Subject: Tracked robot for our bomb disposal teams

Hello,

We equip a national police bomb disposal service and need a remotely driven tracked robot with a gripping arm. It goes up to suspect objects so that our officers don't have to. We would take 10 a year. Our own workshop repairs them, so batteries, tracks and electronics must come out with hand tools.

It must pass doors with a 750 mm clear opening and climb stairs of up to 35° with 180 mm risers. It should cover 100 m in no more than 7 minutes and pull 4600 N when towing on level ground. The van's tail lift limits it to 550 kg, ready for work.

The arm must lift 30 kg with its jaws 1.0 m ahead of the robot's front end, and 60 kg held close in. It must pick things up from the floor, reach 2.3 m high and grasp objects up to 220 mm wide. It has to work to either side without turning the vehicle. Nothing may drop or roll away when power is lost, and a person standing beside it must be able to stop it.

It also carries our disruptor, which has a barrel 20 mm across and 594 mm long and is fired electrically through a two-core lead. Its recoil must not damage the arm, and our transmitters must not disturb the firing line.

The operator needs to see ahead, behind, along the disruptor and into the gripper, and to look around from above. Our control station uses 430 MHz for control and 1.2 GHz for video. Our charging points serve 48 V batteries at 20 A. We expect 4 hours of mixed work from a charge, outdoors and in rain.

We aim for a cost of about €80,000 per robot, built and tested.

Regards,
Technical equipment section

---

**What the stairs, the tow and the arm ask for**

I use my estimated mass of 630 kg for the load cases, not the 550 kg allowed.

- Stairs: 630 × 9.81 × sin 35° = 3550 N of pull.
- Towing: 4600 N, which governs the drives.
- Turning on the spot, friction 0.7, 960 mm of track on the ground: 0.7 × 6180 × 0.96 / 4 = 1040 N m. Over the 562 mm track spacing that is 1850 N per belt.

**1. Gear the tracks for pull, not speed.** Towing at 4 km/h would take 4600 × 1.11 = 5.1 kW at the belts. The brief allows 7 minutes per 100 m, so I chose two 1000 W motors through 110:1. Each gives 230 N m at a belt radius of 99.5 mm: 2 × 230 / 0.0995 = 4620 N, before rolling drag. The sprockets sit high at the rear, and their upright motors keep the hull free for batteries.

**2. Tilting front tracks.** The first road wheel's axle is 120 mm up, so a 180 mm riser would stop it. A fixed sloping nose would climb, but couldn't press down to ease the robot over the top step. The front tracks tilt from −30° to +50°. At 26° their tip axles stand 120 + 411.5 × sin 26° = 300 mm high. The first road wheels drive them, so they need no motors of their own.

One self-locking 10 kN screw actuator tilts both. At −30° its lever is 137 mm, so the rated 1000 N m takes 7.3 kN. At +50° the tow pulls 414 mm above the axle: 4600 × 0.414 / 0.306 = 6.2 kN.

**3. Spring only the middle wheels.** The end wheels are rigid, to give the arm a firm base. Each middle strut's 400 N preload gives 400 × 253 / 125 = 810 N at the wheel. An equal share of the weight is 770 N, so the arms rest on their stops on level ground and yield over edges.

**4. Keep the arm's motors at its root.** Gearmotors at elbow and wrist would put 6.4 kg at each joint: 6.4 × 9.81 × (0.648 + 1.22) = 117 N m of overhang, against about 43 N m for chains. Instead, three worm drives sit in the shoulder housing on concentric shafts, and 1:1 chains run up the arm. The gripper keeps its angle while the other links move, and each drive carries only its own link's moment.

| Drive | Load case, with estimated arm masses | Needs | Rated |
|---|---|---|---|
| Shoulder | (60 + 45 kg) × 9.81 × 0.648, plus 55 for the lower arm | 720 N m | 1150 N m |
| Elbow | (60 + 20 kg) × 9.81 × 0.572, plus 70 for the forearm | 520 N m | 600 N m |
| Wrist | 60 kg × 9.81 × 0.605, plus 20 for the gripper | 376 N m | 380 N m |

The motors give 300, 200 and 200 W through 3008, 2240 and 1504:1. The elbow chain pulls 600 / 0.053 = 11.3 kN and breaks at 72 kN.

**5. Let the chains size the arm.** Two chains side by side have pins 36.1 and 22.7 mm long, and the larger loop is 127 mm high. They need the lower arm's 136 × 76 mm cavity, inside a 160 × 90 mm aluminium section. The forearm is 120 × 80 mm. Both are extruded, with slots for accessories. Ten robots use less than 5 m of each a year, so one press run makes several years' stock.

**6. Slip under recoil.** Each bronze arm wheel sits between two greased steel cones pressed by disc springs. At a friction of 0.1, the elbow slips at 2 × 0.1 × 20.3 kN × 54 mm / sin 15° = 850 N m. The barrel lies 152 mm from the elbow axis, so this clutch slips at a recoil of 5.6 kN. Two 8 mm cross dowels take it into the 4 mm rail walls: 5600 / (2 × 2 × 4 × 8) = 44 MPa. A feed-through filter guards the firing line.

**7. A turret on two taper roller bearings.** Stretched out with 30 kg, the arm's overhang is (30 × 1.95 + 62 × 1.03) × 9.81 = 1200 N m. Bearings 120 mm apart carry that as 10 kN each. The worm drive's 500 N m holds this arm across a slope of 24°. The turret turns 400°, so a cable loop through its 50 mm bore replaces a slip ring. The 10 mm deck under it is steel. The battery lid is aluminium, because it is lifted by hand: 4.8 kg against 14 kg in steel.

**8. Jaws that stay parallel.** One worm drives two bronze sectors, and each jaw hangs on two parallel links. With 200 N m per jaw on 200 mm links, each jaw presses with at least 1 kN. Holding 60 kg then needs a friction of 590 / 2000 = 0.3, which rubber pads give.

**9. Lead batteries so far, for the cost aim.** Four 12 V, 75 Ah batteries make 48 V and 3.6 kWh, and weigh 94 kg. Lithium at 120 Wh/kg would weigh 30 kg but cost far more; the 550 kg limit forces that change all the same. The lead lies low, which helps against tipping. Its gas leaves through two vents of 24 cm² each, where EN 62485 asks for 20.

**Making ten a year**

No part that we make earns a mould or a casting pattern.
- Hull and front frame: laser-cut S355 plate, bent where needed, with a sawn box beam and turned bosses in the frame, welded and painted. The front pivot bosses are bored in line after welding.
- Arm heads, housing walls, wrist: milled aluminium, with pockets open to the cutter.
- Wheels, shafts, hubs: turned. Wheels are split so that endless belts go on from the side.
- Worms: turned, induction hardened, seats ground. They run in bronze wheels.
- Camera, terminal and driver boxes: printed in nylon powder, which allows bosses and gland walls in one piece.
- Bought: gearmotors, actuator, belts, chains, bearings, struts, batteries, cameras, radio.

**Cables**

- Most leads pass walls through sealed glands; a grommet grips those that rise through the turret. The arm cable runs in clips under the lower arm and loops freely round shoulder and elbow.
- Either stop button drops the contactor, gates every bridge and lets the spring brakes close. The right one is wired between the left one's two contacts, so all are in series.

**Assembly**

1. Weld and paint the hull; hang the front frame and its actuator.
2. Lower in the traction drives; fit swing arms, inner wheel halves, belts, then outer halves.
3. Build turret and shoulder housing on the deck; set the deck on the hull.
4. Fit batteries and electronics tray; lay the lid on, then screw deck and lid down.
5. Rivet the lower chains round their sprockets, then slide the arm profile over them. Add forearm and wrist.
6. Fit camera head and tool rail; finish the arm wiring.

**Service**

- The tray lifts straight out, then the rear batteries; the front ones slide back and follow.
- The clutch nuts are reached with the housing lid off.

**Check against the brief**

- 750 mm door: met. The width is about 675 mm, including the cable loop at the elbow.
- 550 kg: missed. I estimate 630 kg. Lithium would save about 64 kg and still leave it over. So the batteries must become lithium and at least another 16 kg, plus the weight of the turret's clutch, must come out of the hull's steel; where has to be worked out. As that only just reaches the limit, the first robot must be weighed.
- 35° stairs: pull met, 4620 N against 3550 N. At least three step edges lie under the tracks. Balance is to be tested, with the arm forward.
- 100 m in 7 minutes: met, 5.9 minutes at rated speed.
- 4600 N tow: to be tested. Rated torque gives 4620 N at the belts, so the robot's own rolling drag must come out of the 460 N m peak. It also needs a ground friction of 0.74, and 0.85 once the robot is down to 550 kg.
- Reach: met. The jaw tips come 1.10 m ahead of the level front tracks, and 2.6 m high.
- Floor: met. With the front tracks at 26°, the lower arm 15° and the forearm 50° below level, the wrist is 139 mm up, and tilting the gripper 10° down brings the jaw tips to within about 10 mm of the floor.
- 30 kg stretched: met by calculation. Sideways, about 950 N m tips it over the middle of the track on that side, against 1570 N m that rights it, and only 1350 N m at 550 kg.
- 60 kg close in: met for shoulder and elbow, as tabled. The wrist is to be tested: with the gripper level it needs 362 to 376 N m, depending on how far the jaws are closed, of its rated 380, before chain friction. Pointing the gripper down relieves it.
- 220 mm objects: met, 249 mm between the pads.
- Work to either side: met, by the 400° turret.
- Holding without power: not shown yet. There are brakes on tracks, turret, arm and roll, and self-locking screws or worms elsewhere, but the brakes' torques must still be specified: on 35° stairs each sprocket needs 177 N m. The wrist's clutch holds 60 kg only above a friction of 0.075, and the grip worm locks only above about 0.08. Both must be measured in their grease, and the springs or the worm changed if they fall short.
- Stop by a bystander: met, by a button on each side of the deck. From the right, the left one lies 0.5 m in, beyond the turret's drive. The right one stands just behind that drive, 0.17 m in from the track's outer edge.
- Disruptor: it fits its 20 mm seats. Recoil: missed, as it overloads the turret's drive (see the weak spots). The arm's slip under recoil and radio immunity are to be tested.
- Views: met, with four fixed cameras and a zoom camera on a pan and tilt head.
- Radio bands: the aerials suit 430 MHz and 1.2 GHz; the radio's order must name both. 48 V, 20 A charging: met with lead batteries, through a 30 A socket and fuse. Whether the charging points suit lithium ones is to be tested.
- 4 hours: to be tested. 3600 Wh / 4 h allows a mean of 900 W at best; steady full-power driving drains it sooner.
- Rain: to be tested.
- Hand-tool repair: met for batteries, main tracks and the electronics on the tray and in the wrist. The arm's driver board, 176 × 110 mm, is larger than the 162 × 77 mm window of its box, through which its plugs and fuses are reached: missed. The box must widen until its window outgrows the board, and the motor glands above it must move; getting the board out is then to be tested. The radio and one driver board sit under the deck, ahead of the lid's opening; getting them out through it is to be tested. A front belt also needs the first road wheel drawn off its axle with a puller.
- €80,000: not costed; parts and working hours must be priced before release. Bought gearmotors and chains, and the absence of moulds and castings serve it; lithium batteries won't.

Trade-off I accept: flanges reamed together must be replaced in pairs.

Weak spots I don't accept:
- The turret has no slip clutch, so a snagged arm loads its teeth directly. So does recoil: 5.6 kN, 187 mm beside the turret's axis, makes 1050 N m against its rated 500. It needs a slip clutch too, if need be in a wider column, and an angle sensor on the turret itself: after a slip, the motor's encoder no longer tells where the cable loop runs out.
- The arm's clutch faces wear, and their nuts need resetting after about 0.4 mm. Worn further, they could let a load sink, so the controller must be programmed to total the slip between motor encoders and joint sensors and to block lifting at a set limit; that limit is to be tested before the first lift.

Still missing from the model:
- Holding up release: lighter batteries and hull, turret clutch and angle sensor, wider driver box with a larger window, and the brakes' torques and the radio's bands in their order texts.

design.py (build123d, millimetres) builds the pieces and their assembly, and ends with product, the parts list, where each made piece names the folder of its shop programs. Part 1 of 6:

FILE: design.py
"""It drives toward -x; x = 0 is the front axle."""

import functools
import itertools
import math
from collections import defaultdict
from contextlib import contextmanager

from build123d import *


X, Y, Z = Vector(1, 0, 0), Vector(0, 1, 0), Vector(0, 0, 1)
CUT = Mode.SUBTRACT
SIDES = (-1, 1)  # left, right
LEAD_IN = 0.5
SEAT = 0.02  # interference of a roller or wheel bearing's ring: m6 on its shaft, N7 in its housing
LIGHT_SEAT = 0.01  # the same for a ball bearing: k5 and K7
PLAY = 0.04  # taken off a shaft that runs
SLIP = 0.12  # play of a spigot or a keyed hub
PITCH = {3: 0.5, 4: 0.7, 5: 0.8, 6: 1, 8: 1.25, 10: 1.5, 12: 1.75, 16: 2}
CLEARANCE = {2.9: 3.2, 3: 3.4, 4: 4.5, 5: 5.5, 6: 6.6, 8: 9, 10: 11}
CAP_HEAD = {3: 5.5, 4: 7, 5: 8.5, 6: 10, 8: 13, 10: 16}

AL, AL_SHEET, AL_PROFILE, AL_HARD = "aluminium 6061-T6", "aluminium 5052-H32", "aluminium 6063-T6", "aluminium 7075-T6"
STEEL, C45, ALLOY, STAINLESS = "structural steel S355", "steel C45", "alloy steel 42CrMo4", "stainless steel 304"
MILD, BRONZE, ACETAL, NYLON = "mild steel S235", "phosphor bronze", "acetal (POM)", "PA12"
OLIVE, BLACK, SLATE, PALE = "#2d2f26 paint", "#222428 paint", "#2b323b paint", "#dcdcd8 paint"
BRIGHT, BLACKENED, ZINC, RUBBER = "aluminium", "blackened steel", "zinc steel", "black rubber"


def polar(radius, angle):
    return radius * math.cos(math.radians(angle)), radius * math.sin(math.radians(angle))


def ring(count, circle, start=0):
    return [polar(circle / 2, start + 360 * k / count) for k in range(count)]


def grid(us, vs):
    return [(u, v) for u in us for v in vs]


# Hull
HULL_FRONT, HULL_REAR, HULL_HALF, HULL_BOTTOM, HULL_TOP = 132, 1052, 215, 90, 477
SIDE_T, TUB_T, RIM_T, RIM_W, GASKET_T, DECK_T = 6, 5, 8, 22, 2, 10
INSIDE, FLOOR, DECK = HULL_HALF - SIDE_T, HULL_BOTTOM + TUB_T, HULL_TOP + GASKET_T + DECK_T
TAIL, TAIL_LOW, TAIL_HIGH, TAIL_T = 1320, 232, 385, 8
DECK_SEAM = 635
SEAM_T, SEAM_SCREWS = 6, grid([DECK_SEAM - 15], range(-168, 169, 112))
CLAMP_XS, CLAMP_L, CLAMP_T, CLAMP_PITCH, CLAMP_IN, CLAMP_DOWN = (186, 573, 697, 982), 104, 3, 66, 16, 29
DECK_SCREWS = grid([x + s * CLAMP_PITCH / 2 for x in CLAMP_XS for s in SIDES], [s * (HULL_HALF - CLAMP_IN) for s in SIDES])
END_SCREWS = grid((HULL_FRONT + CLAMP_IN, HULL_REAR - CLAMP_IN), (-80, 0, 80))
RIM_SCREWS, SPONGE_T = DECK_SCREWS + END_SCREWS, 3  # the gaskets are closed-cell EPDM sponge, squeezed by a third at 0.1 MPa
RIB_GAP, RIB_SCREWS = 4, grid([20], range(-150, 151, 60))
BUMPER_Y, BUMPER_ZS, BUMPER_PITCH = 167, (251, 367), 64
HATCH_Z, HATCH_SCREWS = 318, grid((-100, 100), (-20, 20))

# Running gear
TRACK_Y, FRONT_TRACK_Y, TRACK_W = 281, 149, 108
BELT_T, CLEAT_H, LUG_H, SPROCKET_TEETH = 10, 15, 16, 15
CORD = 4.5  # a belt keeps its pitch at the cords, so far outside its inner face
WHEEL_D, TIP_D, ROLLER_D = 190, 170, 120
LUG_PITCH = math.pi * (WHEEL_D + 2 * CORD) / SPROCKET_TEETH
AXLE_Z = WHEEL_D / 2 + BELT_T + CLEAT_H
WHEEL_XS, ROLLER_XS, ROLLER_Z, SPROCKET = (0, 320, 640, 960), (217, 955), 350, (1226, 308)
RING_T, HALF_W, RECESS = 10, 48, 40  # a wheel half, from the middle ring outward
WHEEL_FACE = RING_T / 2 + RECESS
WHEEL_PCD, TIP_PCD, HUB_BORE, CAP_SCREWS = 96, 84, 45, ring(3, 57, 90)
HUB_BEARING, FLOATING_BEARING = (52, 37), (72, 27)  # outside and width
HUB_W, HUB_WASHER_T, RIM_LIP = HUB_BEARING[1], 4, (8, 3)
PILOT_ROOM = 1  # beyond the sprocket pilot's end, so that the cheek clamps a ring of thin plate too
SPROCKET_DOWELS = ring(4, WHEEL_PCD, 45)  # they carry the torque
ARM_Y, ARM_T, ARM_BOSS = HULL_HALF + 1, 10, 74
ARM_PIVOT, ARM_STRUT = (-125, 15), (128, -15)  # from the wheel's centre
STRUT_Y, STRUT_TOP, EYE_W = 288, 320, 24
STRUT_L = STRUT_TOP - AXLE_Z - ARM_STRUT[1]
CARRIER_SCREWS = ((-112, 0), (-100, 70), (-25, 115), (45, 115))
HULL_BOLTS = [at for x in WHEEL_XS[1:3] for at in ((x + ARM_PIVOT[0], AXLE_Z + ARM_PIVOT[1]), (x + ARM_STRUT[0], STRUT_TOP))] + grid(ROLLER_XS, [ROLLER_Z])
DOUBLER_T, BOLT_TAIL, COLLAR_D, COLLAR_T = 5, 33, 50, 6
ROLLER_HALF, ROLLER_HUB = 53, 45
TAKE_UP = 7  # a traction drive slides so far each way, for 25 mm of belt in all
MOTOR_X, MOTOR_Y, MOTOR_TOP = 1178, 166, 776
GEARBOX_SCREWS = grid((-60, 60), (-55, 55))

# Front tracks, along and above their frame
FLIPPER_L, FLIPPER_ANGLE, FLIPPER_Y, FLIPPER_T = 411.5, 26, 78, 10
NOSE_Y, NOSE_T, FLIPPER_BOSS, FORK_PLAY = 44, 12, 42, 1
SPACER_Y = NOSE_Y + NOSE_T + FORK_PLAY + FLIPPER_BOSS + 2.3  # beyond the bushes' flanges and their end play
NOSE_TOP, BRACE_T, SHELF_W = 120, 6, 70  # the nose plates' height above the axle, and what backs them inside the hull
TIP_FLATS, TIP_SLOT, JACK_COLLAR, JACK_LUG, JACK_H = 18, 22, (40, 14), (-42, -30), 10  # the tip axle slides 10 each way
BEAM_AT, BEAM_W, BEAM_H, EYE_PAD = (430, 60), 50, 60, 12
RAM_TOP, RAM_END, RAM_EYE, LUG_T = (100, 440), (345, 30), 30, 8

# Turret, above the deck
TURRET_X, COLUMN_D, COLUMN_SPIGOT, COLUMN_SEAM, COLUMN_TOP = 340, 200, 140, 100, 148
PLATE_Z, PLATE_T = 151, 15
COLUMN_SCREWS = [polar(88, s * a) for s, a in grid(SIDES, (22, 68, 114))]
SPINDLE_SCREWS = ring(8, 98, 22.5)
SLEW_Z, SLEW_MODULE, SLEW_TEETH, SLEW_WORM_D, SLEW_W, SLEW_HALF = 40, 4, 32, 32, 26, COLUMN_D / 2
SLEW_CENTRES = (SLEW_MODULE * SLEW_TEETH + SLEW_WORM_D) / 2
LOW_BEARING, HIGH_BEARING, SLEW_HUB_TOP = -12, 108, 82
SETTING_T = 1  # shims between the cones of a taper roller pair, chosen at assembly for 0.03 of preload
TURRET_ABUTMENT, SHOULDER_ABUTMENT, CAGE_ROOM = 78, 67, 5  # what bears on a cone's small face stays inside its cage
SUPPORT_T = 2  # the hardened washer that spreads the slew worm's thrust
SLEW_CAP_SCREWS, SLEW_DRIVE_SCREWS = ring(5, 58, 90), grid((-26, 26), (-26, 26))
SLEW_MOTOR = (50, 55)  # above the worm, and beyond the housing

# Shoulder housing: x forward, y up, z to the right, from the shoulder axis
SHOULDER_X, SHOULDER_Z = 215, 745
CASE_FRONT, CASE_REAR, CASE_TOP, CASE_HALF, FRONT_T, REAR_T = 95, -89, 143, 160, 8, 20
CASE_BOTTOM = DECK + PLATE_Z + PLATE_T - SHOULDER_Z
CHIN = [(56, CASE_BOTTOM), (CASE_FRONT, -27)]
WALL_LINES = (-150, -50, 50, 150)  # the screw rows of the four walls
FRONT_ROWS, REAR_ROWS, FOOT_ROWS, LID_ROWS = (-8, 40, 125), (-70, 30, 128), (-45, 30), (-55, 60)
FRONT_DOWELS, REAR_DOWELS = [82], (-20, 80)
WORM_MODULE, WORM_TEETH, WORM_D, WHEEL_W = 5, 32, 40, 32
WORM_Y = (WORM_MODULE * WORM_TEETH + WORM_D) / 2
DRIVE_ZS = {"Shoulder": -100, "Elbow": 0, "Wrist": 100}
GEARHEADS = {"Shoulder": (300, 94), "Elbow": (200, 70), "Wrist": (200, 47)}  # watts and ratio
# Each arm wheel sits on two ground steel cones that run in the worm's grease. At a greased friction of 0.1 they slip at
# 2 x 0.1 x force x 54 mm / sin 15 = 1600, 850 and 500 N m. Two disc springs, rim to rim, work on the flat top of their curve,
# so each face may wear about 0.4 mm before that falls to the rated torque. The cones are run in before the nut is set,
# and a hook spanner reaches it beside the worm with the housing's lid off
CLUTCH_D, CLUTCH_ANGLE, CLUTCH_TIP, CLUTCH_HALF, CLUTCH_BACK, CLUTCH_END, CLUTCH_FLATS = 112, 15, 2, 15, 17, 35, 70
SPRING_D, SPRING_BORE, SPRING_DISH = 140, 81, 0.75  # dish as fitted
CLUTCHES = {"Shoulder": (5, 9.55, 38), "Elbow": (4, 8.55, 20.3), "Wrist": (3.5, 7.55, 12)}  # each spring: thickness, free height, kN as fitted
# Two opposite keys in each hub, low in the hollow shafts: width, height, length, the seat's floor and its start
KEYS = {"Slew": (14, 9, 63, 29.5, 18.5), "Shoulder": (14, 9, 63, 24.5, -128), "Elbow": (12, 6, 70, 16.1, -20), "Wrist": (8, 7, 70, 8, 79), "Roll": (6, 4, 14, 30, -74.5)}
CUP_SCREWS, CUP_L, GEARHEAD_SCREWS = ring(6, 63, 30), 22, ring(4, 65, 45)
CUP_PILOT, GEARHEAD_PILOT = 12, 50
RING_L, GEARHEAD_L, ADAPTER_L, MOTOR_L, BRAKE_L = 32, 60, 22, 102, 92

# Arm: x along each link, z to the right
LOWER_L, FOREARM_L = 648, 572  # each chain has an even number of links
LOWER_ANGLE, FOREARM_ANGLE, WRIST_ANGLE = 38, -20, -22  # above level
LOWER_Z, FOREARM_Z, LOWER_H, LOWER_W, FOREARM_H, FOREARM_W = -220, -112, 160, 90, 120, 80
LOWER_OUT, LOWER_IN = LOWER_Z - LOWER_W / 2, LOWER_Z + LOWER_W / 2
FOREARM_OUT, FOREARM_IN = FOREARM_Z - FOREARM_W / 2, FOREARM_Z + FOREARM_W / 2
SLOT_SCREWS = [*grid((95, 485), (-38, 38)), (298, -38)]  # for accessories, in the forearm's left face
LOWER_BUTT, FOREARM_BUTT, TYPE_PLATE_X = 85, 70, 293
OIL_PLUGS = grid([LOWER_BUTT - 14], (-17, 17))  # the chains are oiled through them
LOWER_PORTS, FOREARM_PORTS = grid((-73, 73), (-36, 36)), grid((-53, 53), (-31, 31))
# ISO 606 chains: pitch, teeth, roller, inner width, plate, rows, pin and its length. They pull 11.3, 6.9 and 10.7 kN at rated torque.
# They are riveted endless, without a connecting link; their pins pass 5 from each other and 2.4 or more from the walls
ELBOW_CHAIN = (25.4, 13, 15.88, 17.02, 21, [0], 8.28, 36.1)  # 16B-1
LOWER_CHAIN = (19.05, 18, 12.07, 11.68, 16.1, [0], 5.72, 22.7)  # 12B-1
UPPER_CHAIN = (15.875, 14, 10.16, 9.65, 14.7, [-8.3, 8.3], 5.08, 36.2)  # 10B-2
LOWER_CAVITY, FOREARM_CAVITY = (136, 76, 8.5), (94, 58, 5)  # height, width and corner
SHIM_T = 1  # chosen from 0.5 to 3 to tension the chains; each half slides out past the chains when its two screws are drawn back
HEAD_FLOOR, WINDOW_END = LOWER_IN - 12, 6
BIG_HUB, SMALL_HUB, DUPLEX_HUB, BIG_RIM, CIRCLIP_Z = 30, 28, 38, -6.5, 53
INNER_D, INNER_HEX, DUPLEX_D, DUPLEX_HEX = 24, 21, 31, 27  # the wrist's drive shafts
ELBOW_HEX, HEX_PLAY = 36, 0.05  # the play is taken off each milled hexagon in a broached hub
MAGNET_SEAT, END_WASHER_T = 8, 3  # below each joint's face: the magnet ends 2.7 from its sensor
SHAFT_END = LOWER_OUT + MAGNET_SEAT
THRUST, HUB_NOSE = 1.2, -24.4  # a bush's flange with its end play; the hub that it bears on
TUBE_END, OUTER_END, MIDDLE_END = SHAFT_END + SMALL_HUB + THRUST, HUB_NOSE - THRUST, DRIVE_ZS["Wrist"] + HUB_NOSE - THRUST
INNER_END = DRIVE_ZS["Wrist"] + CIRCLIP_Z + 0.2
SHOULDER_SCREWS, CARTRIDGE_SCREWS, ELBOW_SCREWS = ring(10, 100), ring(6, 108), ring(6, 68)
# Each of these three flanges is bolted to its mate on their spigot, and the dowel holes are drilled and reamed through both at once.
# The two are match-marked, parted for coating, and kept and replaced as a pair.
REAMED_PAIRS = [["Shoulder shaft", "Shoulder head"], ["Elbow shaft", "Forearm root"], ["Wrist shaft", "Wrist block"]]
# So are the housing's four walls and its rear plate, bolted up round a mandrel through the bearing seats.
REAMED_PAIRS += [["Rear plate", wall] for wall in ("Left wall", "Left web", "Right web", "Right wall")]
DOWEL_POSITION = 0.02  # the zone of the dowel holes in wrist and gripper, which are reamed piece by piece and gauged
SHOULDER_DOWELS, ELBOW_DOWELS, WRIST_DOWELS = ring(5, 100, 18), ring(6, 68, 30), [polar(35, a) for a in (60, 120, 240, 300)]  # they carry the torque
SENSOR_T = 3  # the plate under each joint cover
CONE_SCREWS, BARREL_SCREWS = [polar(73, a) for a in (35, 145, 215, 325)], [polar(54.5, a) for a in (35, 145, 215, 325)]

# Wrist and gripper: x along the gripper, from the pitch axis
BLOCK_REAR, BLOCK_FRONT, BLOCK_H, BLOCK_HALF, HOOD_T, HOOD_REAR = -60, 110, 70, 65, 2, -290
GEAR_CASE, GEAR_FLOOR, ROLL_FLANGE, PALM_FRONT, PALM_BOSS = -106, -92, 124, 142, 172
WRIST_SCREWS, PALM_SCREWS = ring(6, 70, 30), ring(6, 80, 0)
ROLL_MODULE, ROLL_TEETH, PINION_TEETH = 1.5, 61, 17
PINION_AT = polar(ROLL_MODULE * (ROLL_TEETH + PINION_TEETH) / 2, 45)
GEAR_CASE_SCREWS, ROLL_MOTOR_SCREWS = ((54, -50), (-54, -50), (-54, 50)), ring(4, 34)
GEAR_CASE_DOWELS, PINION_BUSH = ((38, -52), (-38, 52)), (20, 22, 10)  # bore, outside and length
GRIP_MOTOR_SCREWS = [polar(22, a) for a in (15, 165, 195, 345)]
HOOD_SCREWS = grid((HOOD_REAR + 6, GEAR_CASE + 20), (-35, 0))
GRIP_MODULE, GRIP_TEETH, GRIP_WORM_D, GRIP_WORM_L, THRUST_BEARING = 3, 28, 36, 40, 4
GRIP_PITCH = 360 / GRIP_TEETH
SECTOR_TEETH, SECTOR_HUB, SECTOR_AT, SECTOR_SWEEP = 7, 22, 1.25 * GRIP_PITCH - 90, (-160, -23)  # only a sector of each wheel is cut
TRUNNION_D, GRIP_HEX, GROOVE_D, GROOVE_Z = 36, 22, 33.5, 16.5
INNER_PIVOT = (206, (GRIP_MODULE * GRIP_TEETH + GRIP_WORM_D) / 2)
PIVOT_STEP, LINK_L, LINK_ANGLE = (-22, 36), 200, 28
JAW_FACE, JAW_L, FINGER_T, FINGER_SCREWS = 29, 239, 16, (45, 95)
FORK, WHEEL_ROOM, PALM_GAP, WING, SPINE = 9, 10, 16, 19, 27  # heights above the gripper's middle plane
LINK_HALF, ROOT_HALF, ROOT_FORK, PALM_COVER_T = PALM_GAP - 0.2, SPINE - 1, 80, 3
NOSE_X, NOSE_L, PALM_HALF, SPINE_HALF, PALM_BAND = 242, 28, 26, 35, 168
PALM_PLATE_SCREWS, PALM_DOWELS = [[grid([x], (-18, 18)) for x in xs] for xs in ((164, 249), (150, 263))]  # in the palm and in the nose block
WING_SCREW = (159, 64)
PALM_COVER_SCREWS = [(x, s * z) for x, z in ((162.5, 80), (154, 36), (206, 30.5), (262, 30)) for s in SIDES]
FEELER_L, FEELER_ANGLE, FEELER_SOCKET = 200, 29, 11
PAD_T = 2

# Camera head, in the forearm's frame
POST_X, POST_PLATE_Y, HEAD_Y, HEAD_TOP, HEAD_HALF, HEAD_WALL = -100, 152, 222, 370, 60, 6
POST_FOOT, POST_PLATE_SCREWS, POST_SCREWS = grid([36], (-9, 9)), grid([-140], (-14, 14)), grid([POST_X], (-16, 16))
TILT_AT, SHELF_Y, CAMERA_Y = (-90, 300), 106, 162  # shelf and lens above the tilt axis
CAMERA_REAR, CAMERA_FRONT, LAMP_AT, LAMP_FOOT, LAMP_NUT = -40, 82, (66, 146), 44, 41
SERVO_SCREWS, CAMERA_SCREWS = grid((-17, 17), (-17, 17)), grid((-10, 20), [0])
HEAD_BOSSES = (((-112, 244), 18), ((-142, 278), 10))
HEAD_COVER_SCREWS, CAMERA_BACK_SCREWS = [(-156, 300), (-44, 300), (-100, 361)], grid([CAMERA_Y], (-34, 34))

# Tool mount, in the forearm's frame
RAIL_Y, RAIL_H, RAIL_W, RAIL_REAR, RAIL_FRONT, BRACKET_T = 110, 50, 40, 155, 786, 15
RAIL_Z = FOREARM_OUT - BRACKET_T - RAIL_W / 2
BRACKET_SCREWS, RAIL_SCREWS = grid((330, 385), (-19, 19)), grid((330, 385), [RAIL_Y])
ROD_RISE, ROD_D, TOOL_CLAMPS, SIGHT_X = 42, 20, (590, 758), 698
CRADLE_X, BUTT_WALL, CRADLE_DOWELS = RAIL_REAR - 5, 42, (25, 55)  # cross dowels take the recoil into the rail: 44 MPa in its walls when the elbow's clutch slips
TERMINAL_BOX, TERMINAL_HALF, TERMINAL_H, TERMINAL_WALL, FILTER_H, FILTER_L = (262, 372), 15, 34, 4, 21, 90
BINDING_POSTS, TERMINAL_SCREWS = grid((307, 345), [0]), ((288, 8), (364, -8))

# Deck fittings
STOP_ATS, KEY_AT, FRONT_CAMERA_AT = ((432, -163), (583, 163)), (388, -163), (150, -112)  # a stop button for each side
PANEL_T = 4  # the deck at the switches, which clamp 1 to 6
MAST_X, MAST_Y, MAST_W, MAST_H, AERIAL_OUT = 1014, 152, 20, 300, 62
MAST_FOOT, MAST_BOLTS = grid([17], (-22, 22)), (40, 104)
MICROPHONE_AT = (76, -113)  # from the turret axis

# Electrics
BATTERY, BATTERY_X, BATTERY_Y, BATTERY_PLAY = (260, 168, 210), 892, 95, 0.5
BATTERY_XS = (BATTERY_X - BATTERY[0] - BATTERY_PLAY, BATTERY_X)
BAR_XS, BAR_T, FOAM_T = (680, 838), 12, 10
BAR_Z = FLOOR + BATTERY[2] + 0.7 * FOAM_T
# The tray, its four screws and all its plugs and lugs lie in the lid's opening, and the main fuse in its notch.
# It lifts straight out; then the rear batteries lift, and the front ones slide back and follow them.
TRAY_Z, TRAY_T, TRAY_POST_Y = 350, 5, 120
TRAY_FRONT, TRAY_REAR, TRAY_HALF, TRAY_NOTCH = 656, 1020, 178, (968, 68)
FRONT_TRAY, TRAY_LUG_XS, TRAY_LUG_Y, TRAY_LUG_T = (420, 560), (514, 548), 170, 8
BOARDS = {"Controller": (170, 130), "Traction driver": (130, 100), "Twin driver": (116, 96), "Arm driver": (176, 110)}
VOLTS, MOTOR_EFFICIENCY, BOARD_T, PILLAR = 48, 0.88, 1.6, 8
TRAY_BOARDS = [("Controller", (727, -22), 90), ("Traction driver", (930, -120), 0), ("Traction driver", (930, 120), 0)]
CONTACTOR_AT, DIODE_AT, STUD_AT, CHARGE_FUSE_AT, FUSE_BLOCK_AT = (880, 0), (950, 0), (822, 25), (812, -120), (750, 138)
TWIN_DRIVER_AT, RADIO_AT, TRAY_CLIP = (490, 110), (490, -110), (445, 14)  # on the front tray
BRIDGE_AT, GAP_PAD_T = (30, 18), 2.5  # on a traction driver; the pad is squeezed by a fifth
GROMMET_X = 12
ARM_BOARD_Y, WRIST_BOARD_Y = -20, -18
BOX_DEPTH, BOX_HALF, BOX_TOP, GLAND_WALL = 72, 96, 54, 5
BOX_REAR, BOX_LID_T, INSERT_D, INSERT_L = CASE_REAR - REAR_T - BOX_DEPTH, 6, 5.6, 8
BOX_WINDOW, BOX_LID = (-64, 13, -81, 81), (-76, 25, -94, 94)  # every plug and fuse of the arm driver is reached through it
BOX_LID_SCREWS = grid((-70, 19), (-37, 37)) + grid((-56, 3), (-88, 88))
BOX_SCREWS = grid((-68, 41), (-BOX_HALF - 8, BOX_HALF + 8))
BOX_EAR_T, BOX_SIDE_EARS, BOX_REAR_EARS = 8, grid([-130], (-122, 122)), grid([-202], (-45, 45))
EAR_SLEEVE_D = 13  # steel sleeves keep the bolts' load off the nylon
HULL_GLANDS = {  # place, way out, thread
    "left motor": ((HULL_REAR, -52, 420), X, 20),
    "right motor": ((HULL_REAR, 52, 420), X, 20),
    "left aerial": ((HULL_REAR, -92, 445), X, 12),
    "right aerial": ((HULL_REAR, 92, 445), X, 12),
    "ram": ((HULL_FRONT, 75, 400), -X, 16),
}
CHARGE_AT, ISOLATOR_AT = (HULL_REAR, 0, 432), (HULL_REAR, 0, 360)
VENT_D, VENTS = 63, [(HULL_REAR, 0, 200), (HULL_REAR, -155, 425)]  # low inlet and high outlet for the batteries' gas: EN 62485 asks 20 cm2 each
DECK_GLANDS = {"slew": ((440, 80), 16), "front camera": ((215, -160), 12)}
BOX_GLANDS = {  # in the shoulder housing's frame
    "arm": ((-150, 20, -BOX_HALF), -Z, 20),
    "sensor": ((-150, -20, BOX_HALF), Z, 12),
    "microphone": ((-150, -30, -BOX_HALF), -Z, 12),
    "Shoulder": ((BOX_REAR, 37, -70), -X, 16),
    "Elbow": ((BOX_REAR, 37, 0), -X, 16),
    "Wrist": ((BOX_REAR, 37, 70), -X, 16),
    "rear camera": ((-150, 20, BOX_HALF), Z, 12),
}
WRIST_GLANDS = {"bus": ((46, -18), 16), "camera": ((46, 25), 12)}
HEAD_GLAND, CAMERA_GLAND = (POST_X - 65, 278, -12), (CAMERA_REAR - 6, CAMERA_Y - 8, 0)
LOWER_CLIPS, FOREARM_CLIPS, CLIP_EYE = (110, 250, 390, 530), (110, 230, 350, 470), (0, -14, 7)
WALL_CLIP, WRIST_CLIP, TILT_CLIP = (-62, -56), (-30, -44), (4, 70, -HEAD_HALF - 18)
POST_CLIP, POST_CLIP_WAY = (-63, 105, -15), Vector(-1, -1).normalized()

# ---------------------------------------------------------------- pieces and their hole tables

PIECES = {}
FEATURES = {}


def piece(name, **facts):
    """Lists a piece, and keeps the hole table of its builder for the machines."""
    PIECES[name] = facts

    def listed(build):
        @functools.cache
        def make():
            p = build()
            FEATURES[name] = table(p)
            if table(p)["threads"]:
                facts["threads"] = table(p)["threads"]
            return p.part

        make.piece = name
        return make

    return listed


def made(name, material, finish, **facts):
    return piece(name, folder=name.lower().replace(" ", "_"), material=material, finish=finish, **facts)


def bought(name, sold_as, grams, finish, material="steel", **facts):
    return piece(name, bought=sold_as, grams=grams, finish=finish, material=material, **facts)


def table(p):
    return vars(p).setdefault("table", defaultdict(list))


# ---------------------------------------------------------------- places and patterns


def aim(point, way, x_dir=None):
    """The place whose z axis points along way."""
    return Location(Plane(origin=Vector(point), z_dir=way, x_dir=x_dir or (Y if abs(way.X) > 0.5 else X)))


def moved(spots, by):
    return [(u + by[0], v + by[1]) for u, v in spots]


def on_x(spots, x):
    return [(x, y, z) for y, z in spots]


def on_y(spots, y):
    return [(x, y, z) for x, z in spots]


def on_z(spots, z):
    return [(x, y, z) for x, y in spots]


# ---------------------------------------------------------------- sketches


def outline(corners):
    """A face through corners (x, y) or (x, y, radius)."""
    points, runs = [Vector(*c[:2]) for c in corners], []
    for k, (corner, here) in enumerate(zip(corners, points)):
        if len(corner) < 3 or not corner[2]:
            runs.append([here])
            continue
        back, on = (points[k - 1] - here).normalized(), (points[(k + 1) % len(points)] - here).normalized()
        half = math.acos(back.dot(on)) / 2
        leg, rise = corner[2] / math.tan(half), corner[2] / math.sin(half) - corner[2]
        runs.append([here + back * leg, here + (back + on).normalized() * rise, here + on * leg])
    return face_of(runs)


def face_of(runs):
    """A face whose rim goes through corners [a] and arcs [a, b, c] in turn."""
    edges = []
    for run, following in zip(runs, runs[1:] + runs[:1]):
        if len(run) == 3:
            edges.append(Edge.make_three_point_arc(*run))
        if (following[0] - run[-1]).length > 1e-6:
            edges.append(Edge.make_line(run[-1], following[0]))
    face = Face(Wire(edges))
    return face if face.normal_at().Z > 0 else -face


def oblong(x0, x1, y0, y1, r=0):
    return outline([(x0, y0, r), (x1, y0, r), (x1, y1, r), (x0, y1, r)])


def disc(d, at=(0, 0)):
    return Face(Wire.make_circle(d / 2, Plane((*at, 0))))


def hexagon(across):
    return outline(ring(6, across / math.cos(math.pi / 6)))


def wrap_angles(wheels):
    """Where a band that runs anticlockwise round wheels (x, y, radius) meets and leaves each."""
    leaves = []
    for (x0, y0, r0), (x1, y1, r1) in zip(wheels, wheels[1:] + wheels[:1]):
        leaves.append(math.degrees(math.atan2(y1 - y0, x1 - x0) - math.acos((r0 - r1) / math.hypot(x1 - x0, y1 - y0))))
    return [(leaves[k - 1], leaves[k - 1] + (leave - leaves[k - 1]) % 360) for k, leave in enumerate(leaves)]


def wrap(wheels, grow=0):
    """The face inside that band."""
    return face_of([[Vector(x, y) + Vector(polar(r + grow, t)) for t in (a, (a + b) / 2, b)] for (x, y, r), (a, b) in zip(wheels, wrap_angles(wheels))])


def along_wrap(wheels, pitch, start):
    """Evenly spaced (x, y, outward angle) along that band; the first lies at angle start on the first wheel."""
    angles, legs = wrap_angles(wheels), []
    for (x0, y0, r0), (x1, y1, r1), (a, b) in zip(wheels, wheels[1:] + wheels[:1], angles):
        legs.append((math.radians(b - a) * r0, math.sqrt((x1 - x0) ** 2 + (y1 - y0) ** 2 - (r1 - r0) ** 2)))
    total = sum(map(sum, legs))
    count, stations = round(total / pitch), []
    for k in range(count):
        run = (math.radians((start - angles[0][0]) % 360) * wheels[0][2] + k * total / count) % total
        for (x, y, r), (a, b), (arc, straight) in zip(wheels, angles, legs):
            if run < arc + straight:
                angle = min(a + math.degrees(run / r), b)
                (u, v), (du, dv) = polar(r, angle), polar(max(run - arc, 0), angle + 90)
                stations.append((x + u + du, y + v + dv, angle))
                break
            run -= arc + straight
    return stations


def gear_face(module, teeth, backlash):
    """Involute teeth of 20 degrees, the first on the x axis."""
    pitch_r = module * teeth / 2
    base_r, root_r, tip_r = pitch_r * math.cos(math.radians(20)), pitch_r - 1.25 * module, pitch_r + module

    def half(r):
        roll, at_pitch = math.acos(min(1, base_r / r)), math.radians(20)
        return math.degrees((math.pi * module / 2 - backlash) / (2 * pitch_r) + math.tan(at_pitch) - at_pitch - math.tan(roll) + roll)

    foot_r, runs = max(base_r, root_r + 0.35 * module), []
    root_half = 180 / teeth - math.degrees(0.22 * module / root_r)
    fillet_points = [(root_r, root_half), (root_r + 0.1 * module, 0.4 * root_half + 0.6 * half(foot_r)), (root_r + 0.35 * module, half(foot_r))]
    for k in range(teeth):
        for side in SIDES:
            root = [Vector(polar(r, 360 * k / teeth + side * a)) for r, a in fillet_points]
            flank = [Vector(polar(r, 360 * k / teeth + side * half(r))) for r in (foot_r, (foot_r + pitch_r) / 2, pitch_r, (pitch_r + tip_r) / 2, tip_r)]
            runs += [root, flank[:3], flank[2:]] if side < 0 else [flank[:1:-1], flank[2::-1], root[::-1]]
    return face_of(runs)


# ---------------------------------------------------------------- features


def pad(sketch, z0, z1, mode=Mode.ADD, plane=Plane.XY):
    extrude(plane.offset(z0) * sketch, amount=z1 - z0, dir=plane.z_dir, mode=mode)


def block(x0, x1, y0, y1, z0, z1, r=0, mode=Mode.ADD):
    pad(oblong(x0, x1, y0, y1, r), z0, z1, mode)


def boss(d, start, way, length, mode=Mode.ADD):
    pad(disc(d), 0, length, mode, Plane(origin=Vector(start), z_dir=way))


def steps(z, *lengths):
    """Half section (radius, z) of diameters (d, up to z), from z onward."""
    points = []
    for d, end in lengths:
        points += [(d / 2, z), (d / 2, end)]
        z = end
    return points


def turned(p, outside, inside=None, lead=LEAD_IN):
    """Revolves a half section about z; square outer corners get a lead-in."""
    corners, section = outside + (inside or [(0, outside[0][1]), (0, outside[-1][1])])[::-1], []
    for k, corner in enumerate(corners):
        here = Vector(*corner[:2])
        back, on = Vector(*corners[k - 1][:2]) - here, Vector(*corners[(k + 1) % len(corners)][:2]) - here
        square = abs(back.dot(on)) < 1e-6 and on.cross(back).Z > 0 and min(back.length, on.length) > 2.2 * lead
        if lead and square and corner[0] > 0 and len(corner) == 2:
            section += [tuple(here + way.normalized() * lead)[:2] for way in (back, on)]
        else:
            section.append(corner)
    revolve(Plane.XZ * outline(section), Axis.Z)
    table(p)["section"] = outline(section)


def thread(p, d, pitch, start, end, male=True):
    table(p)["threads"].append({"male": male, "d": d, "pitch": pitch, "from": list(Vector(start)), "to": list(Vector(end))})


def flats(p, count, across, z0, z1):
    """Two flats or a hexagon on a turned piece."""
    pad(disc(3 * across) - (hexagon(across) if count == 6 else oblong(-across, across, -across / 2, across / 2)), z0, z1, CUT)
    table(p)["flats"].append((count, across, z0, z1))


def key_seat(p, width, floor, z0, z1, way=X):
    """A round-ended seat, as for a DIN 6885 A key, on that side of a shaft."""
    pad(oblong(-width / 2, width / 2, z0, z1, width / 2), floor, floor + width, CUT, Plane((0, 0, 0), Z.cross(way), way))
    table(p)["key seats"].append((width, floor, z0, z1, way))


def key_seats(p, axis):
    width, _, length, floor, start = KEYS[axis]
    for side in SIDES:
        key_seat(p, width, floor, start, start + length, X * side)


def broached(p, z0, z1, profile):
    pad(profile, z0, z1, CUT)
    table(p)["broached"].append((profile, z0, z1))


def keyways(axis):
    width, height, _, floor, _ = KEYS[axis]
    return oblong(-floor - height - 0.3, floor + height + 0.3, -width / 2, width / 2)


def sink(p, way, points, shape, **facts):
    """Cuts a hole of half section shape (radius, depth) at each point of a face that looks along way."""
    table(p).setdefault("blank", p.part)
    section = outline([(0, -shape[0][1]), *[(r, -depth) for r, depth in shape], (0, -shape[-1][1])])
    with Locations(*[Plane(origin=Vector(point), z_dir=way) for point in points]):
        add(Solid.revolve(Plane.XZ * section, 360, Axis.Z), mode=CUT)
    table(p)["holes"] += [dict(at=Vector(point), way=way, **facts) for point in points]


def drilled(p, way, points, d, depth, blind=False):
    sink(p, way, points, [(d / 2, 0), (d / 2, depth)], kind="drill", d=d, depth=depth, blind=blind)


def reamed(p, way, points, d, depth, blind=False, paired=False):
    """An H7 hole or bearing seat with its lead-in. paired: it is cut with the mating piece bolted on."""
    sink(p, way, points, [(d / 2 + LEAD_IN, 0), (d / 2, LEAD_IN), (d / 2, depth)], kind="ream", d=d, depth=depth, blind=blind, cone=d + 2 * LEAD_IN, paired=paired)


def tapped(p, way, points, d, depth, blind=True, pitch=None):
    pitch = pitch or PITCH[d]
    run_out = [((d - pitch) / 2, depth), ((d - pitch) / 2, depth + 2 * pitch)] if blind else []
    sink(p, way, points, [(d / 2, 0), (d / 2, depth), *run_out], kind="tap", d=d, depth=depth, blind=blind, pitch=pitch)
    for point in points:
        thread(p, d, pitch, point, Vector(point) - way * depth, male=False)


def dowelled(p, way, points, dowel, depth, paired=False):
    """Reamed through holes for that dowel, which is driven in flush."""
    reamed(p, way, points, screw_size(dowel)[1], depth, paired=paired)
    table(p)["dowels"] += [(dowel, aim(Vector(point) - way * screw_size(dowel)[2], way)) for point in points]


def gland_hole(p, way, at, d, wall):
    """For a cable gland with a lock nut, which is let into a thick wall."""
    if wall > GLAND_WALL:
        boss(d + 9, Vector(at) - way * wall, way, wall - GLAND_WALL, CUT)
    drilled(p, way, [at], d + 0.3, GLAND_WALL)


def screwed(p, way, points, screw, depth, sunk=0):
    """Clearance holes for that screw: countersunk for a flat head, counterbored if sunk."""
    kind, d, _ = screw_size(screw)
    r, facts = CLEARANCE[d] / 2, {}
    mouth = [(r, 0)]
    if kind == "Flat":
        facts = {"cone": round(2.24 * d, 1)}
        mouth = [(facts["cone"] / 2, 0), (r, facts["cone"] / 2 - r)]
    elif sunk:
        facts = {"counterbore": CAP_HEAD[d] + 1}
        mouth = [(facts["counterbore"] / 2, 0), (facts["counterbore"] / 2, sunk), (r, sunk)]
    sink(p, way, points, [*mouth, (r, depth)], kind="drill", d=2 * r, depth=depth, blind=False, screw=screw, sunk=sunk, **facts)


def folded(p, path, t, r, z0, z1):
    """Sheet of thickness t that lies left of path, with bends of inner radius r."""
    points = [Vector(*point) for point in path]
    ways = [(b - a).normalized() for a, b in zip(points, points[1:])]
    near, far = [], []
    for point, before, after in zip(points, ways[:1] + ways, ways + ways[-1:]):
        turn = before.cross(after).Z
        other = point + Z.cross(before + after) * (t / (1 + before.dot(after)))
        radii = (0, 0) if abs(turn) < 1e-9 else (r + t, r) if turn > 0 else (r, r + t)
        near.append((point.X, point.Y, radii[0]))
        far.append((other.X, other.Y, radii[1]))
    pad(outline(near + far[::-1]), z0, z1)
    table(p)["fold"] = (path, t, r)


# ---------------------------------------------------------------- standard parts

# Every thread without a lock nut is set with medium threadlocker, which also seals the holes that go through.
SCREW_STANDARD = {"Cap": "ISO4762 M", "Hex": "ISO4017 M", "Button": "ISO7380 M", "Flat": "ISO10642 M", "Set": "ISO4026 M", "Tapping": "TAPPING "}


def screw_size(name):
    d, length = name.split()[-1].lstrip("M").split("x")
    return name.split()[0], float(d), float(length)


@functools.cache
def make_screw(name):
    kind, d, length = screw_size(name)
    r = d / 2
    shank = [(0.2 * r, -length), (r, 0.8 * d - length)] if kind == "Tapping" else [(0.77 * r, -length), (r, min(0.12 * d, 0.6) - length)]
    with BuildPart() as p:
        if kind == "Cap":
            head = [(r, 0), (CAP_HEAD[d] / 2, 0), (CAP_HEAD[d] / 2, 0.9 * d), (CAP_HEAD[d] * 0.45, d)]
        elif kind == "Flat":
            head = [(r, -0.62 * d), (1.12 * d, 0)]
        elif kind == "Tapping":
            head = [(r, 0), (0.95 * d, 0), (0.95 * d, 0.48 * d), (0.62 * d, 0.83 * d)]
        elif kind in ("Set", "Hex"):
            head = [(r, 0)]
        else:
            rim = d * (0.95 if d < 6 else 0.875)
            head = [(r, 0), (rim, 0), (rim, 0.1 * d), (0.8 * rim, 0.36 * d), (0.45 * rim, 0.55 * d)]
        turned(p, shank + head, lead=0)
        if kind == "Hex":
            pad(hexagon(CAP_HEAD[d]), 0, 0.64 * d)
        else:
            pad(hexagon(d * {"Cap": 0.8, "Set": 0.5}.get(kind, 0.62)), head[-1][1] - 0.4 * d, head[-1][1], CUT)
    return p.part


def lock_nut(d, across, height):
    with BuildPart() as p:
        pad(hexagon(across), 0, 0.75 * height)
        pad(disc(0.95 * across), 0.75 * height, height)
        pad(disc(d), 0, height, CUT)
    return p


def shaft_nut(d, pitch, outside, width):
    with BuildPart() as p:
        turned(p, [(outside / 2 - width / 2, 0), (outside / 2, width / 3), (outside / 2, width)], steps(0, (d, width)), lead=0)
        with PolarLocations(outside / 2, 4):
            Box(5, 0.6 * width, 3 * width, mode=CUT)
        thread(p, d, pitch, (0, 0, 0), (0, 0, width), male=False)
    return p


def sleeve(bore, outside, length, lead=LEAD_IN):
    with BuildPart() as p:
        turned(p, steps(0, (outside, length)), steps(0, (bore, length)), lead)
    return p


def flanged_bush(bore, outside, flange, length):
    """The flange, 1 thick, stands on z = 0 and the bush goes down. Its E7 bore closes to H7 as it is pressed in."""
    with BuildPart() as p:
        turned(p, steps(-length, (outside + 0.05, 0), (flange, 1)), steps(-length, (bore + 0.06, 1)), lead=0)
    return p


def parallel_key(axis):
    width, height, length, *_ = KEYS[axis]

    def build():
        with BuildPart() as p:
            pad(oblong(-width / 2, width / 2, 0, length, width / 2), 0, height, plane=Plane.YZ)
        return p

    return bought(f"Key {width}x{height}x{length}", f"DIN 6885 parallel key {width} x {height} x {length}", round(0.0075 * width * height * length), "steel")(build)


def plain_rod(d, length):
    with BuildPart() as p:
        pad(disc(d), 0, length)
    return p


def dowel_pin(d, length):
    def build():
        with BuildPart() as p:
            turned(p, steps(0, (d, length)), lead=0.1 * d)
        return p

    return piece(f"Dowel {d}x{length}", bought=f"ISO2338 {d}x{length}", finish=BLACKENED)(build)


def circlip(groove, outside, t):
    with BuildPart() as p:
        pad(disc(outside, (outside / 50, 0)) - disc(groove) - oblong(-outside, 0, -groove / 20, groove / 20), 0, t)
    return p


def bearing(code, kind, bore, outside, width, grams):
    """The inner and the outer ring."""
    split = bore + 0.46 * (outside - bore)
    sold_as = f"{kind} {code}, {bore} x {outside} x {width}"
    return (
        bought(f"Bearing {code} inner", sold_as, round(0.45 * grams), "steel")(lambda: sleeve(bore, split, width)),
        bought(f"Bearing {code} outer", sold_as, round(0.55 * grams), "steel")(lambda: sleeve(split + 0.2, outside, width)),
    )


def gland(d, across, height, bore):
    """bore: its seal as it is drawn up on the cable."""
    with BuildPart() as p:
        turned(p, [*steps(-8, (d, 0), (0.8 * across, 5.5), (across, height - 5)), (0.36 * across, height)], steps(-8, (d - 4, 9), (bore, height)), lead=0)
        pad(hexagon(across) - disc(d - 2), 0, 3.5)
        thread(p, d, 1.5, (0, 0, 0), (0, 0, -8))
    return p


def thin_nut(d, across, height, pitch):
    with BuildPart() as p:
        pad(hexagon(across) - disc(d), 0, height)
        thread(p, d, pitch, (0, 0, 0), (0, 0, height), male=False)
    return p


make_wall_dowel, make_short_dowel, make_flange_dowel, make_long_dowel = dowel_pin(6, 16), dowel_pin(8, 16), dowel_pin(8, 24), dowel_pin(8, 60)
make_plate_dowel, make_clamp_dowel = dowel_pin(8, 30), dowel_pin(8, 55)
make_stud_nut = bought("Stud nut", "thin nut M8 x 1.25", 3, "stainless steel")(lambda: thin_nut(8, 13, 4, 1.25))
make_aerial_nut = bought("Aerial nut", "panel nut M10 x 1", 2, "nickel", "brass")(lambda: thin_nut(10, 14, 3, 1))
make_nut_m6 = piece("Lock nut M6", bought="ISO7040 M6")(lambda: lock_nut(6, 10, 7))
make_nut_m10 = piece("Lock nut M10", bought="ISO7040 M10")(lambda: lock_nut(10, 16, 11.4))
make_nut_m12 = piece("Lock nut M12", bought="ISO7040 M12")(lambda: lock_nut(12, 18, 14.4))
make_nut_m16 = piece("Lock nut M16", bought="ISO7040 M16")(lambda: lock_nut(16, 24, 19.6))
make_axle_nut = bought("Axle nut", "all-metal self-locking axle nut M20 x 1.5, drawn up to 130 N m and 35 kN", 45, ZINC)(lambda: thin_nut(20, 30, 12, 1.5))
make_nut_km7 = bought("Shaft nut KM7", "DIN 981 lock nut KM7, M35 x 1.5", 55, "steel")(lambda: shaft_nut(35, 1.5, 52, 8))
make_nut_km12 = bought("Shaft nut KM12", "DIN 981 lock nut KM12, M60 x 2", 170, "steel")(lambda: shaft_nut(60, 2, 80, 11))
make_nut_km13 = bought("Shaft nut KM13", "DIN 981 lock nut KM13, M65 x 2", 200, "steel")(lambda: shaft_nut(65, 2, 85, 12))
make_nut_km14 = bought("Shaft nut KM14", "DIN 981 lock nut KM14, M70 x 2", 240, "steel")(lambda: shaft_nut(70, 2, 92, 12))
make_hub_inner, make_hub_outer = bearing("DAC2552", "sealed double-row wheel bearing", 25, *HUB_BEARING, 310)
make_3207_inner, make_3207_outer = bearing("3207", "sealed double-row ball bearing with one-piece rings", 35, *FLOATING_BEARING, 440)
make_32005_inner, make_32005_outer = bearing("32005", "taper roller bearing", 25, 47, 15, 115)
make_30204_inner, make_30204_outer = bearing("30204", "taper roller bearing", 20, 47, 15.25, 127)
make_32009_inner, make_32009_outer = bearing("32009", "taper roller bearing with sealing ring", 45, 75, 20, 340)
make_32012_inner, make_32012_outer = bearing("32012", "taper roller bearing", 60, 95, 23, 590)
make_32014_inner, make_32014_outer = bearing("32014", "taper roller bearing", 70, 110, 25, 840)
make_6204_inner, make_6204_outer = bearing("6204", "sealed ball bearing", 20, 47, 14, 106)
make_6007_inner, make_6007_outer = bearing("6007", "sealed ball bearing", 35, 62, 14, 155)
make_61911_inner, make_61911_outer = bearing("61911", "sealed ball bearing", 55, 80, 13, 190)
make_61913_inner, make_61913_outer = bearing("61913", "sealed ball bearing", 65, 90, 13, 220)
make_bush_15 = bought("Bush 15", "bronze bush 15 x 17 x 12", 5, "bronze", "bronze")(lambda: sleeve(15.06, 17.05, 12, 0))
make_bush_20 = bought("Bush 20", "bronze bush 20 x 22 x 10", 6, "bronze", "bronze")(lambda: sleeve(20.06, 22.05, 10, 0))
NEEDLE_THRUST = "needle thrust bearing AXK 1528 with two AS washers, 15 x 28 x 4, 36 kN static"
make_thrust_cage = bought("Thrust bearing cage", NEEDLE_THRUST, 7, "steel")(lambda: sleeve(15.2, 28, THRUST_BEARING - 1.05, 0))
make_thrust_race = bought("Thrust bearing race", NEEDLE_THRUST, 3, "steel")(lambda: sleeve(15, 28, 1, 0))
make_bush_22 = bought("Bush 22", "flanged bronze bush 22 x 25 x 15", 18, "bronze", "bronze")(lambda: flanged_bush(22, 25, 32, 15))
make_bush_24 = bought("Bush 24", "flanged bronze bush 24 x 27 x 15", 19, "bronze", "bronze")(lambda: flanged_bush(24, 27, 32, 15))
make_bush_35 = bought("Bush 35", "flanged bronze bush 35 x 39 x 20", 48, "bronze", "bronze")(lambda: flanged_bush(35, 39, 47, 20))
make_bush_40 = bought("Bush 40", "flanged bronze bush 40 x 44 x 20", 55, "bronze", "bronze")(lambda: flanged_bush(40, 44, 53, 20))
make_small_gland = bought("Gland M12", "cable gland M12 x 1.5, IP68", 12, "nickel", "brass")(lambda: gland(12, 15, 20, 4.5))
make_gland = bought("Gland M16", "cable gland M16 x 1.5, IP68", 22, "nickel", "brass")(lambda: gland(16, 19, 25, 6.5))
make_large_gland = bought("Gland M20", "cable gland M20 x 1.5, IP68", 34, "nickel", "brass")(lambda: gland(20, 24, 27, 10.3))
make_small_gland_nut = bought("Gland nut M12", "gland lock nut M12 x 1.5", 2, "nickel", "brass")(lambda: thin_nut(12, 15, 2.8, 1.5))
make_gland_nut = bought("Gland nut M16", "gland lock nut M16 x 1.5", 3, "nickel", "brass")(lambda: thin_nut(16, 19, 2.8, 1.5))
make_large_gland_nut = bought("Gland nut M20", "gland lock nut M20 x 1.5", 5, "nickel", "brass")(lambda: thin_nut(20, 24, 3, 1.5))


# ---------------------------------------------------------------- hull


@made("Hull side", STEEL, OLIVE)
def make_hull_side():
    with BuildPart() as p:
        tail = [(HULL_REAR, TAIL_LOW, 10), (TAIL, TAIL_LOW), (TAIL, TAIL_HIGH), (HULL_REAR, TAIL_HIGH, 10)]
        pad(outline([(HULL_FRONT, HULL_BOTTOM, 13), (HULL_REAR, HULL_BOTTOM, 13), *tail, (HULL_REAR, HULL_TOP), (HULL_FRONT, HULL_TOP)]), 0, SIDE_T)
        for (x, z), r in [(SPROCKET, 58), *grid(moved(GEARBOX_SCREWS, SPROCKET), [CLEARANCE[10] / 2])]:
            block(x - r - TAKE_UP, x + r + TAKE_UP, z - r, z + r, 0, SIDE_T, r, CUT)
        drilled(p, Z, on_z(HULL_BOLTS, SIDE_T), 16.5, SIDE_T)
        tapped(p, Z, on_z([(x, DECK - CLAMP_DOWN) for x, y in DECK_SCREWS if y > 0], SIDE_T), 6, SIDE_T, blind=False)
        drilled(p, Z, on_z(moved(CARRIER_SCREWS, (WHEEL_XS[3], AXLE_Z)), SIDE_T), CLEARANCE[10], SIDE_T)
    return p


def flat_ring(bore, outside, t):
    with BuildPart() as p:
        pad(disc(outside) - disc(bore), 0, t)
    return p


make_doubler = made("Doubler", STEEL, OLIVE)(lambda: flat_ring(17, 70, DOUBLER_T))  # backs the hull side behind each bolt
make_gasket_stop = made("Gasket stop", STAINLESS, "stainless steel")(lambda: flat_ring(8.6, 14, GASKET_T))  # the screws clamp through it
make_washer_m10 = piece("Washer M10", bought="ISO7089 M10")(lambda: flat_ring(10.5, 20, 2))
make_washer_m6 = piece("Washer M6", bought="ISO7089 M6")(lambda: flat_ring(6.4, 12, 1.6))
make_hub_washer = bought("Hub washer", "EN 14399-6 hardened washer 21 x 37 x 4", 23, ZINC)(lambda: flat_ring(21, 37, HUB_WASHER_T))  # clamps the inner ring's halves


@made("Hull tub", STEEL, OLIVE)
def make_hull_tub():
    with BuildPart() as p:
        folded(p, [(HULL_FRONT, HULL_TOP), (HULL_FRONT, HULL_BOTTOM), (HULL_REAR, HULL_BOTTOM), (HULL_REAR, HULL_TOP)], TUB_T, 10, -INSIDE, INSIDE)
        for (x, y, z), way, size in [*HULL_GLANDS.values(), (CHARGE_AT, X, 20)]:
            tapped(p, way, [(x, z, -y)], size, TUB_T, blind=False, pitch=1.5)
        drilled(p, X, [(x, z, -y) for x, y, z in (ISOLATOR_AT, *VENTS)], VENT_D + 0.5, TUB_T)
    return p


def hull_opening():
    return oblong(HULL_FRONT + TUB_T + RIM_W, HULL_REAR - TUB_T - RIM_W, RIM_W - INSIDE, INSIDE - RIM_W, 10)


@made("Hull rim", STEEL, OLIVE)
def make_hull_rim():
    with BuildPart() as p:
        pad(oblong(HULL_FRONT + TUB_T, HULL_REAR - TUB_T, -INSIDE, INSIDE) - hull_opening(), 0, RIM_T)
        tapped(p, Z, on_z(RIM_SCREWS, RIM_T), 8, RIM_T, blind=False)
    return p

@made("Deck gasket", "foam", RUBBER)
def make_deck_gasket():
    with BuildPart() as p:
        pad(oblong(HULL_FRONT, HULL_REAR, -HULL_HALF, HULL_HALF, 3) - hull_opening(), 0, SPONGE_T)
        drilled(p, Z, on_z(RIM_SCREWS, SPONGE_T), 14, SPONGE_T)
    return p


def seam_strip(t):
    block(DECK_SEAM - 30, DECK_SEAM + 16, RIM_W - INSIDE + 0.5, INSIDE - RIM_W - 0.5, 0, t)


@made("Seam bar", STEEL, OLIVE)
def make_seam_bar():  # closes the joint between deck and lid from below
    with BuildPart() as p:
        seam_strip(SEAM_T)
        screwed(p, -Z, on_z(SEAM_SCREWS, 0), "Button M6x16", SEAM_T)
    return p


@made("Seam gasket", "foam", RUBBER)
def make_seam_gasket():  # spreads against the deck gasket as it is squeezed
    with BuildPart() as p:
        seam_strip(SPONGE_T)
        drilled(p, Z, on_z(SEAM_SCREWS, SPONGE_T), 14, SPONGE_T)
    return p


def deck_plate(p, x0, x1, side):
    block(x0, x1, CLAMP_T - HULL_HALF, HULL_HALF - CLAMP_T, 0, DECK_T, 3)
    drilled(p, Z, on_z([(x, y) for x, y in RIM_SCREWS if x0 < x < x1], DECK_T), CLEARANCE[8], DECK_T)
    tapped(p, Z, [(DECK_SEAM + side * (RIB_GAP + u), y, DECK_T) for u, y in RIB_SCREWS], 6, DECK_T, blind=False)


@made("Deck", STEEL, OLIVE)
def make_deck():
    with BuildPart() as p:
        deck_plate(p, HULL_FRONT, DECK_SEAM - 0.5, -1)
        drilled(p, Z, [(TURRET_X, 0, DECK_T)], COLUMN_SPIGOT + 0.5, DECK_T)
        drilled(p, Z, on_z([*STOP_ATS, KEY_AT], DECK_T), 22.5, DECK_T)  # IEC 60947 panel holes
        drilled(p, -Z, on_z([*STOP_ATS, KEY_AT], 0), 40, DECK_T - PANEL_T, blind=True)
        screwed(p, -Z, on_z(moved(COLUMN_SCREWS, (TURRET_X, 0)), 0), "Cap M10x130", DECK_T)
        tapped(p, Z, on_z(SEAM_SCREWS, DECK_T), 6, DECK_T, blind=False)
        tapped(p, Z, [(*FRONT_CAMERA_AT, DECK_T)], 8, DECK_T, blind=False)
        for at, size in DECK_GLANDS.values():
            tapped(p, Z, [(*at, DECK_T)], size, DECK_T, blind=False, pitch=1.5)
    return p


@made("Battery lid", AL, OLIVE)
def make_battery_lid():
    with BuildPart() as p:
        deck_plate(p, DECK_SEAM + 0.5, HULL_REAR, 1)
        feet = [(MAST_X + s * (MAST_W / 2 + u), side * MAST_Y + v) for u, v in MAST_FOOT for s, side in grid(SIDES, SIDES)]
        tapped(p, Z, on_z(feet, DECK_T), 6, DECK_T, blind=False)
    return p


@made("Deck clamp", MILD, OLIVE)
def make_deck_clamp():
    pair = [s * CLAMP_PITCH / 2 for s in SIDES]
    with BuildPart() as p:
        folded(p, [(-26, 0), (0, 0), (0, -40)], CLAMP_T, CLAMP_T, -CLAMP_L / 2, CLAMP_L / 2)
        screwed(p, Y, on_y(grid([-CLAMP_IN], pair), CLAMP_T), "Button M8x25", CLAMP_T)
        screwed(p, X, on_x(grid([-CLAMP_DOWN], pair), CLAMP_T), "Cap M6x10", CLAMP_T)
    return p


@made("Deck rib", MILD, OLIVE)
def make_deck_rib():
    half = 184
    with BuildPart() as p:
        folded(p, [(0, 44), (0, 0), (30, 0)], 3, 3, -half, half)
        arch = face_of([[Vector(20, -half), Vector(43, 0), Vector(20, half)], [Vector(50, half)], [Vector(50, -half)]])
        pad(arch, -1, 4, CUT, Plane.YZ)
        screwed(p, Y, on_y(RIB_SCREWS, 3), "Button M6x12", 3)
    return p


@made("Tail plate", STEEL, OLIVE)
def make_tail_plate():
    with BuildPart() as p:
        block(-HULL_HALF, HULL_HALF, TAIL_LOW, TAIL_HIGH, 0, TAIL_T)
        for z0, z1 in ((HATCH_Z + 34, TAIL_HIGH + 20), (TAIL_LOW - 20, HATCH_Z - 62)):
            block(-112, 112, z0, z1, 0, TAIL_T, 8, CUT)
        block(-85, 85, HATCH_Z - 18, HATCH_Z + 18, 0, TAIL_T, 8, CUT)
        tapped(p, Z, on_z(grid([s * BUMPER_Y + t * BUMPER_PITCH / 2 for s, t in grid(SIDES, SIDES)], BUMPER_ZS), TAIL_T), 8, TAIL_T, blind=False)
        tapped(p, Z, on_z(moved(HATCH_SCREWS, (0, HATCH_Z)), TAIL_T), 6, TAIL_T, blind=False)
        screwed(p, Z, [(s * MOTOR_Y, SPROCKET[1], TAIL_T) for s in SIDES], "Flat M8x45", TAIL_T)  # they draw the drives back to tension the belts
    return p


@made("Tail hatch", AL_SHEET, BLACK)
def make_tail_hatch():
    with BuildPart() as p:
        block(-110, 110, -30, 30, 0, 3, 4)
        screwed(p, Z, on_z(HATCH_SCREWS, 3), "Button M6x12", 3)
    return p


@made("Bumper", AL, BLACK)
def make_bumper():
    length = 76
    with BuildPart() as p:
        pad(outline([(0, -19), (30, -19), (length, -13, 3), (length, 13, 3), (30, 19), (0, 19)]), -48, 48)
        screwed(p, X, [(length, 0, s * BUMPER_PITCH / 2) for s in SIDES], "Cap M8x70", length, sunk=15)
    return p


@made("Nose plate", STEEL, OLIVE)
def make_nose_plate():
    with BuildPart() as p:
        pad(outline([(-30, -30, 29), (HULL_FRONT, -12), (HULL_FRONT, NOSE_TOP), (-30, 20, 29)]), 0, NOSE_T)
        drilled(p, Z, [(0, 0, NOSE_T)], 35.3, NOSE_T)
    return p


@made("Nose rib", STEEL, OLIVE)
def make_nose_rib():  # carries a nose plate's load on into the floor and the shelf
    height = AXLE_Z + NOSE_TOP - FLOOR
    with BuildPart() as p:
        pad(outline([(0, 14), (14, 0), (150, 0), (150, 10), (SHELF_W - 8, height), (8, height), (0, height - 8)]), 0, BRACE_T)
    return p


@made("Nose shelf", STEEL, OLIVE)
def make_nose_shelf():  # from side to side behind the front wall
    with BuildPart() as p:
        pad(outline([(0, 8 - INSIDE), (8, -INSIDE), (SHELF_W, -INSIDE), (SHELF_W, INSIDE), (8, INSIDE), (0, INSIDE - 8)]), 0, BRACE_T)
    return p


@made("Axle tube", STEEL, OLIVE)
def make_axle_tube():
    with BuildPart() as p:
        pad(disc(48) - disc(36), -NOSE_Y, NOSE_Y)
        tapped(p, -X, [(-24, 0, 0)], 8, 7, blind=False)
    return p


def ram_lug(reach, low, high):
    with BuildPart() as p:
        pad(outline([(-19, -19, 17), (8, -19, 17), (reach, low), (reach, high), (-19, 19, 17)]), 0, LUG_T)
        drilled(p, Z, [(0, 0, LUG_T)], 16.3, LUG_T)
    return p


make_hull_lug = made("Hull lug", STEEL, OLIVE)(lambda: ram_lug(HULL_FRONT - RAM_TOP[0], -40, 30))
make_beam_lug = made("Beam lug", STEEL, OLIVE)(lambda: ram_lug(BEAM_AT[0] - BEAM_W / 2 - RAM_END[0], 9, 40))


# ---------------------------------------------------------------- running gear


def wheel_half(p, d, circle, bearing_size, fit):
    """Its face is dished inside the rim."""
    seat, width = bearing_size
    inside = steps(0, (seat + fit, (width - RING_T) / 2), (seat - 7, RECESS), (circle + 20, HALF_W - RIM_LIP[1]), (d - 2 * RIM_LIP[0], HALF_W))
    turned(p, [*steps(0, (circle + 18, 14)), (d / 2, 14), (d / 2, HALF_W, 4)], inside)


def idle_half(d, circle):
    with BuildPart() as p:
        wheel_half(p, d, circle, HUB_BEARING, -SEAT)
        tapped(p, -Z, on_z(ring(4, circle), 0), 8, 23)
    return p


def driven_half(bearing_size):
    with BuildPart() as p:
        wheel_half(p, WHEEL_D, WHEEL_PCD, bearing_size, -SEAT)
        drilled(p, -Z, on_z(ring(4, WHEEL_PCD), 0), CLEARANCE[8], RECESS)
        reamed(p, -Z, on_z(SPROCKET_DOWELS, 0), 8, RECESS)
    return p


def loose_half(d, circle, bearing_size=HUB_BEARING, capped=True):
    """It slips onto the bearing after the belt is on, and comes off to change the belt."""
    with BuildPart() as p:
        wheel_half(p, d, circle, bearing_size, PLAY)
        screwed(p, Z, on_z(ring(4, circle), RECESS), "Cap M8x70", RECESS)
        if capped:
            tapped(p, Z, on_z(CAP_SCREWS, RECESS), 4, 10)
    return p
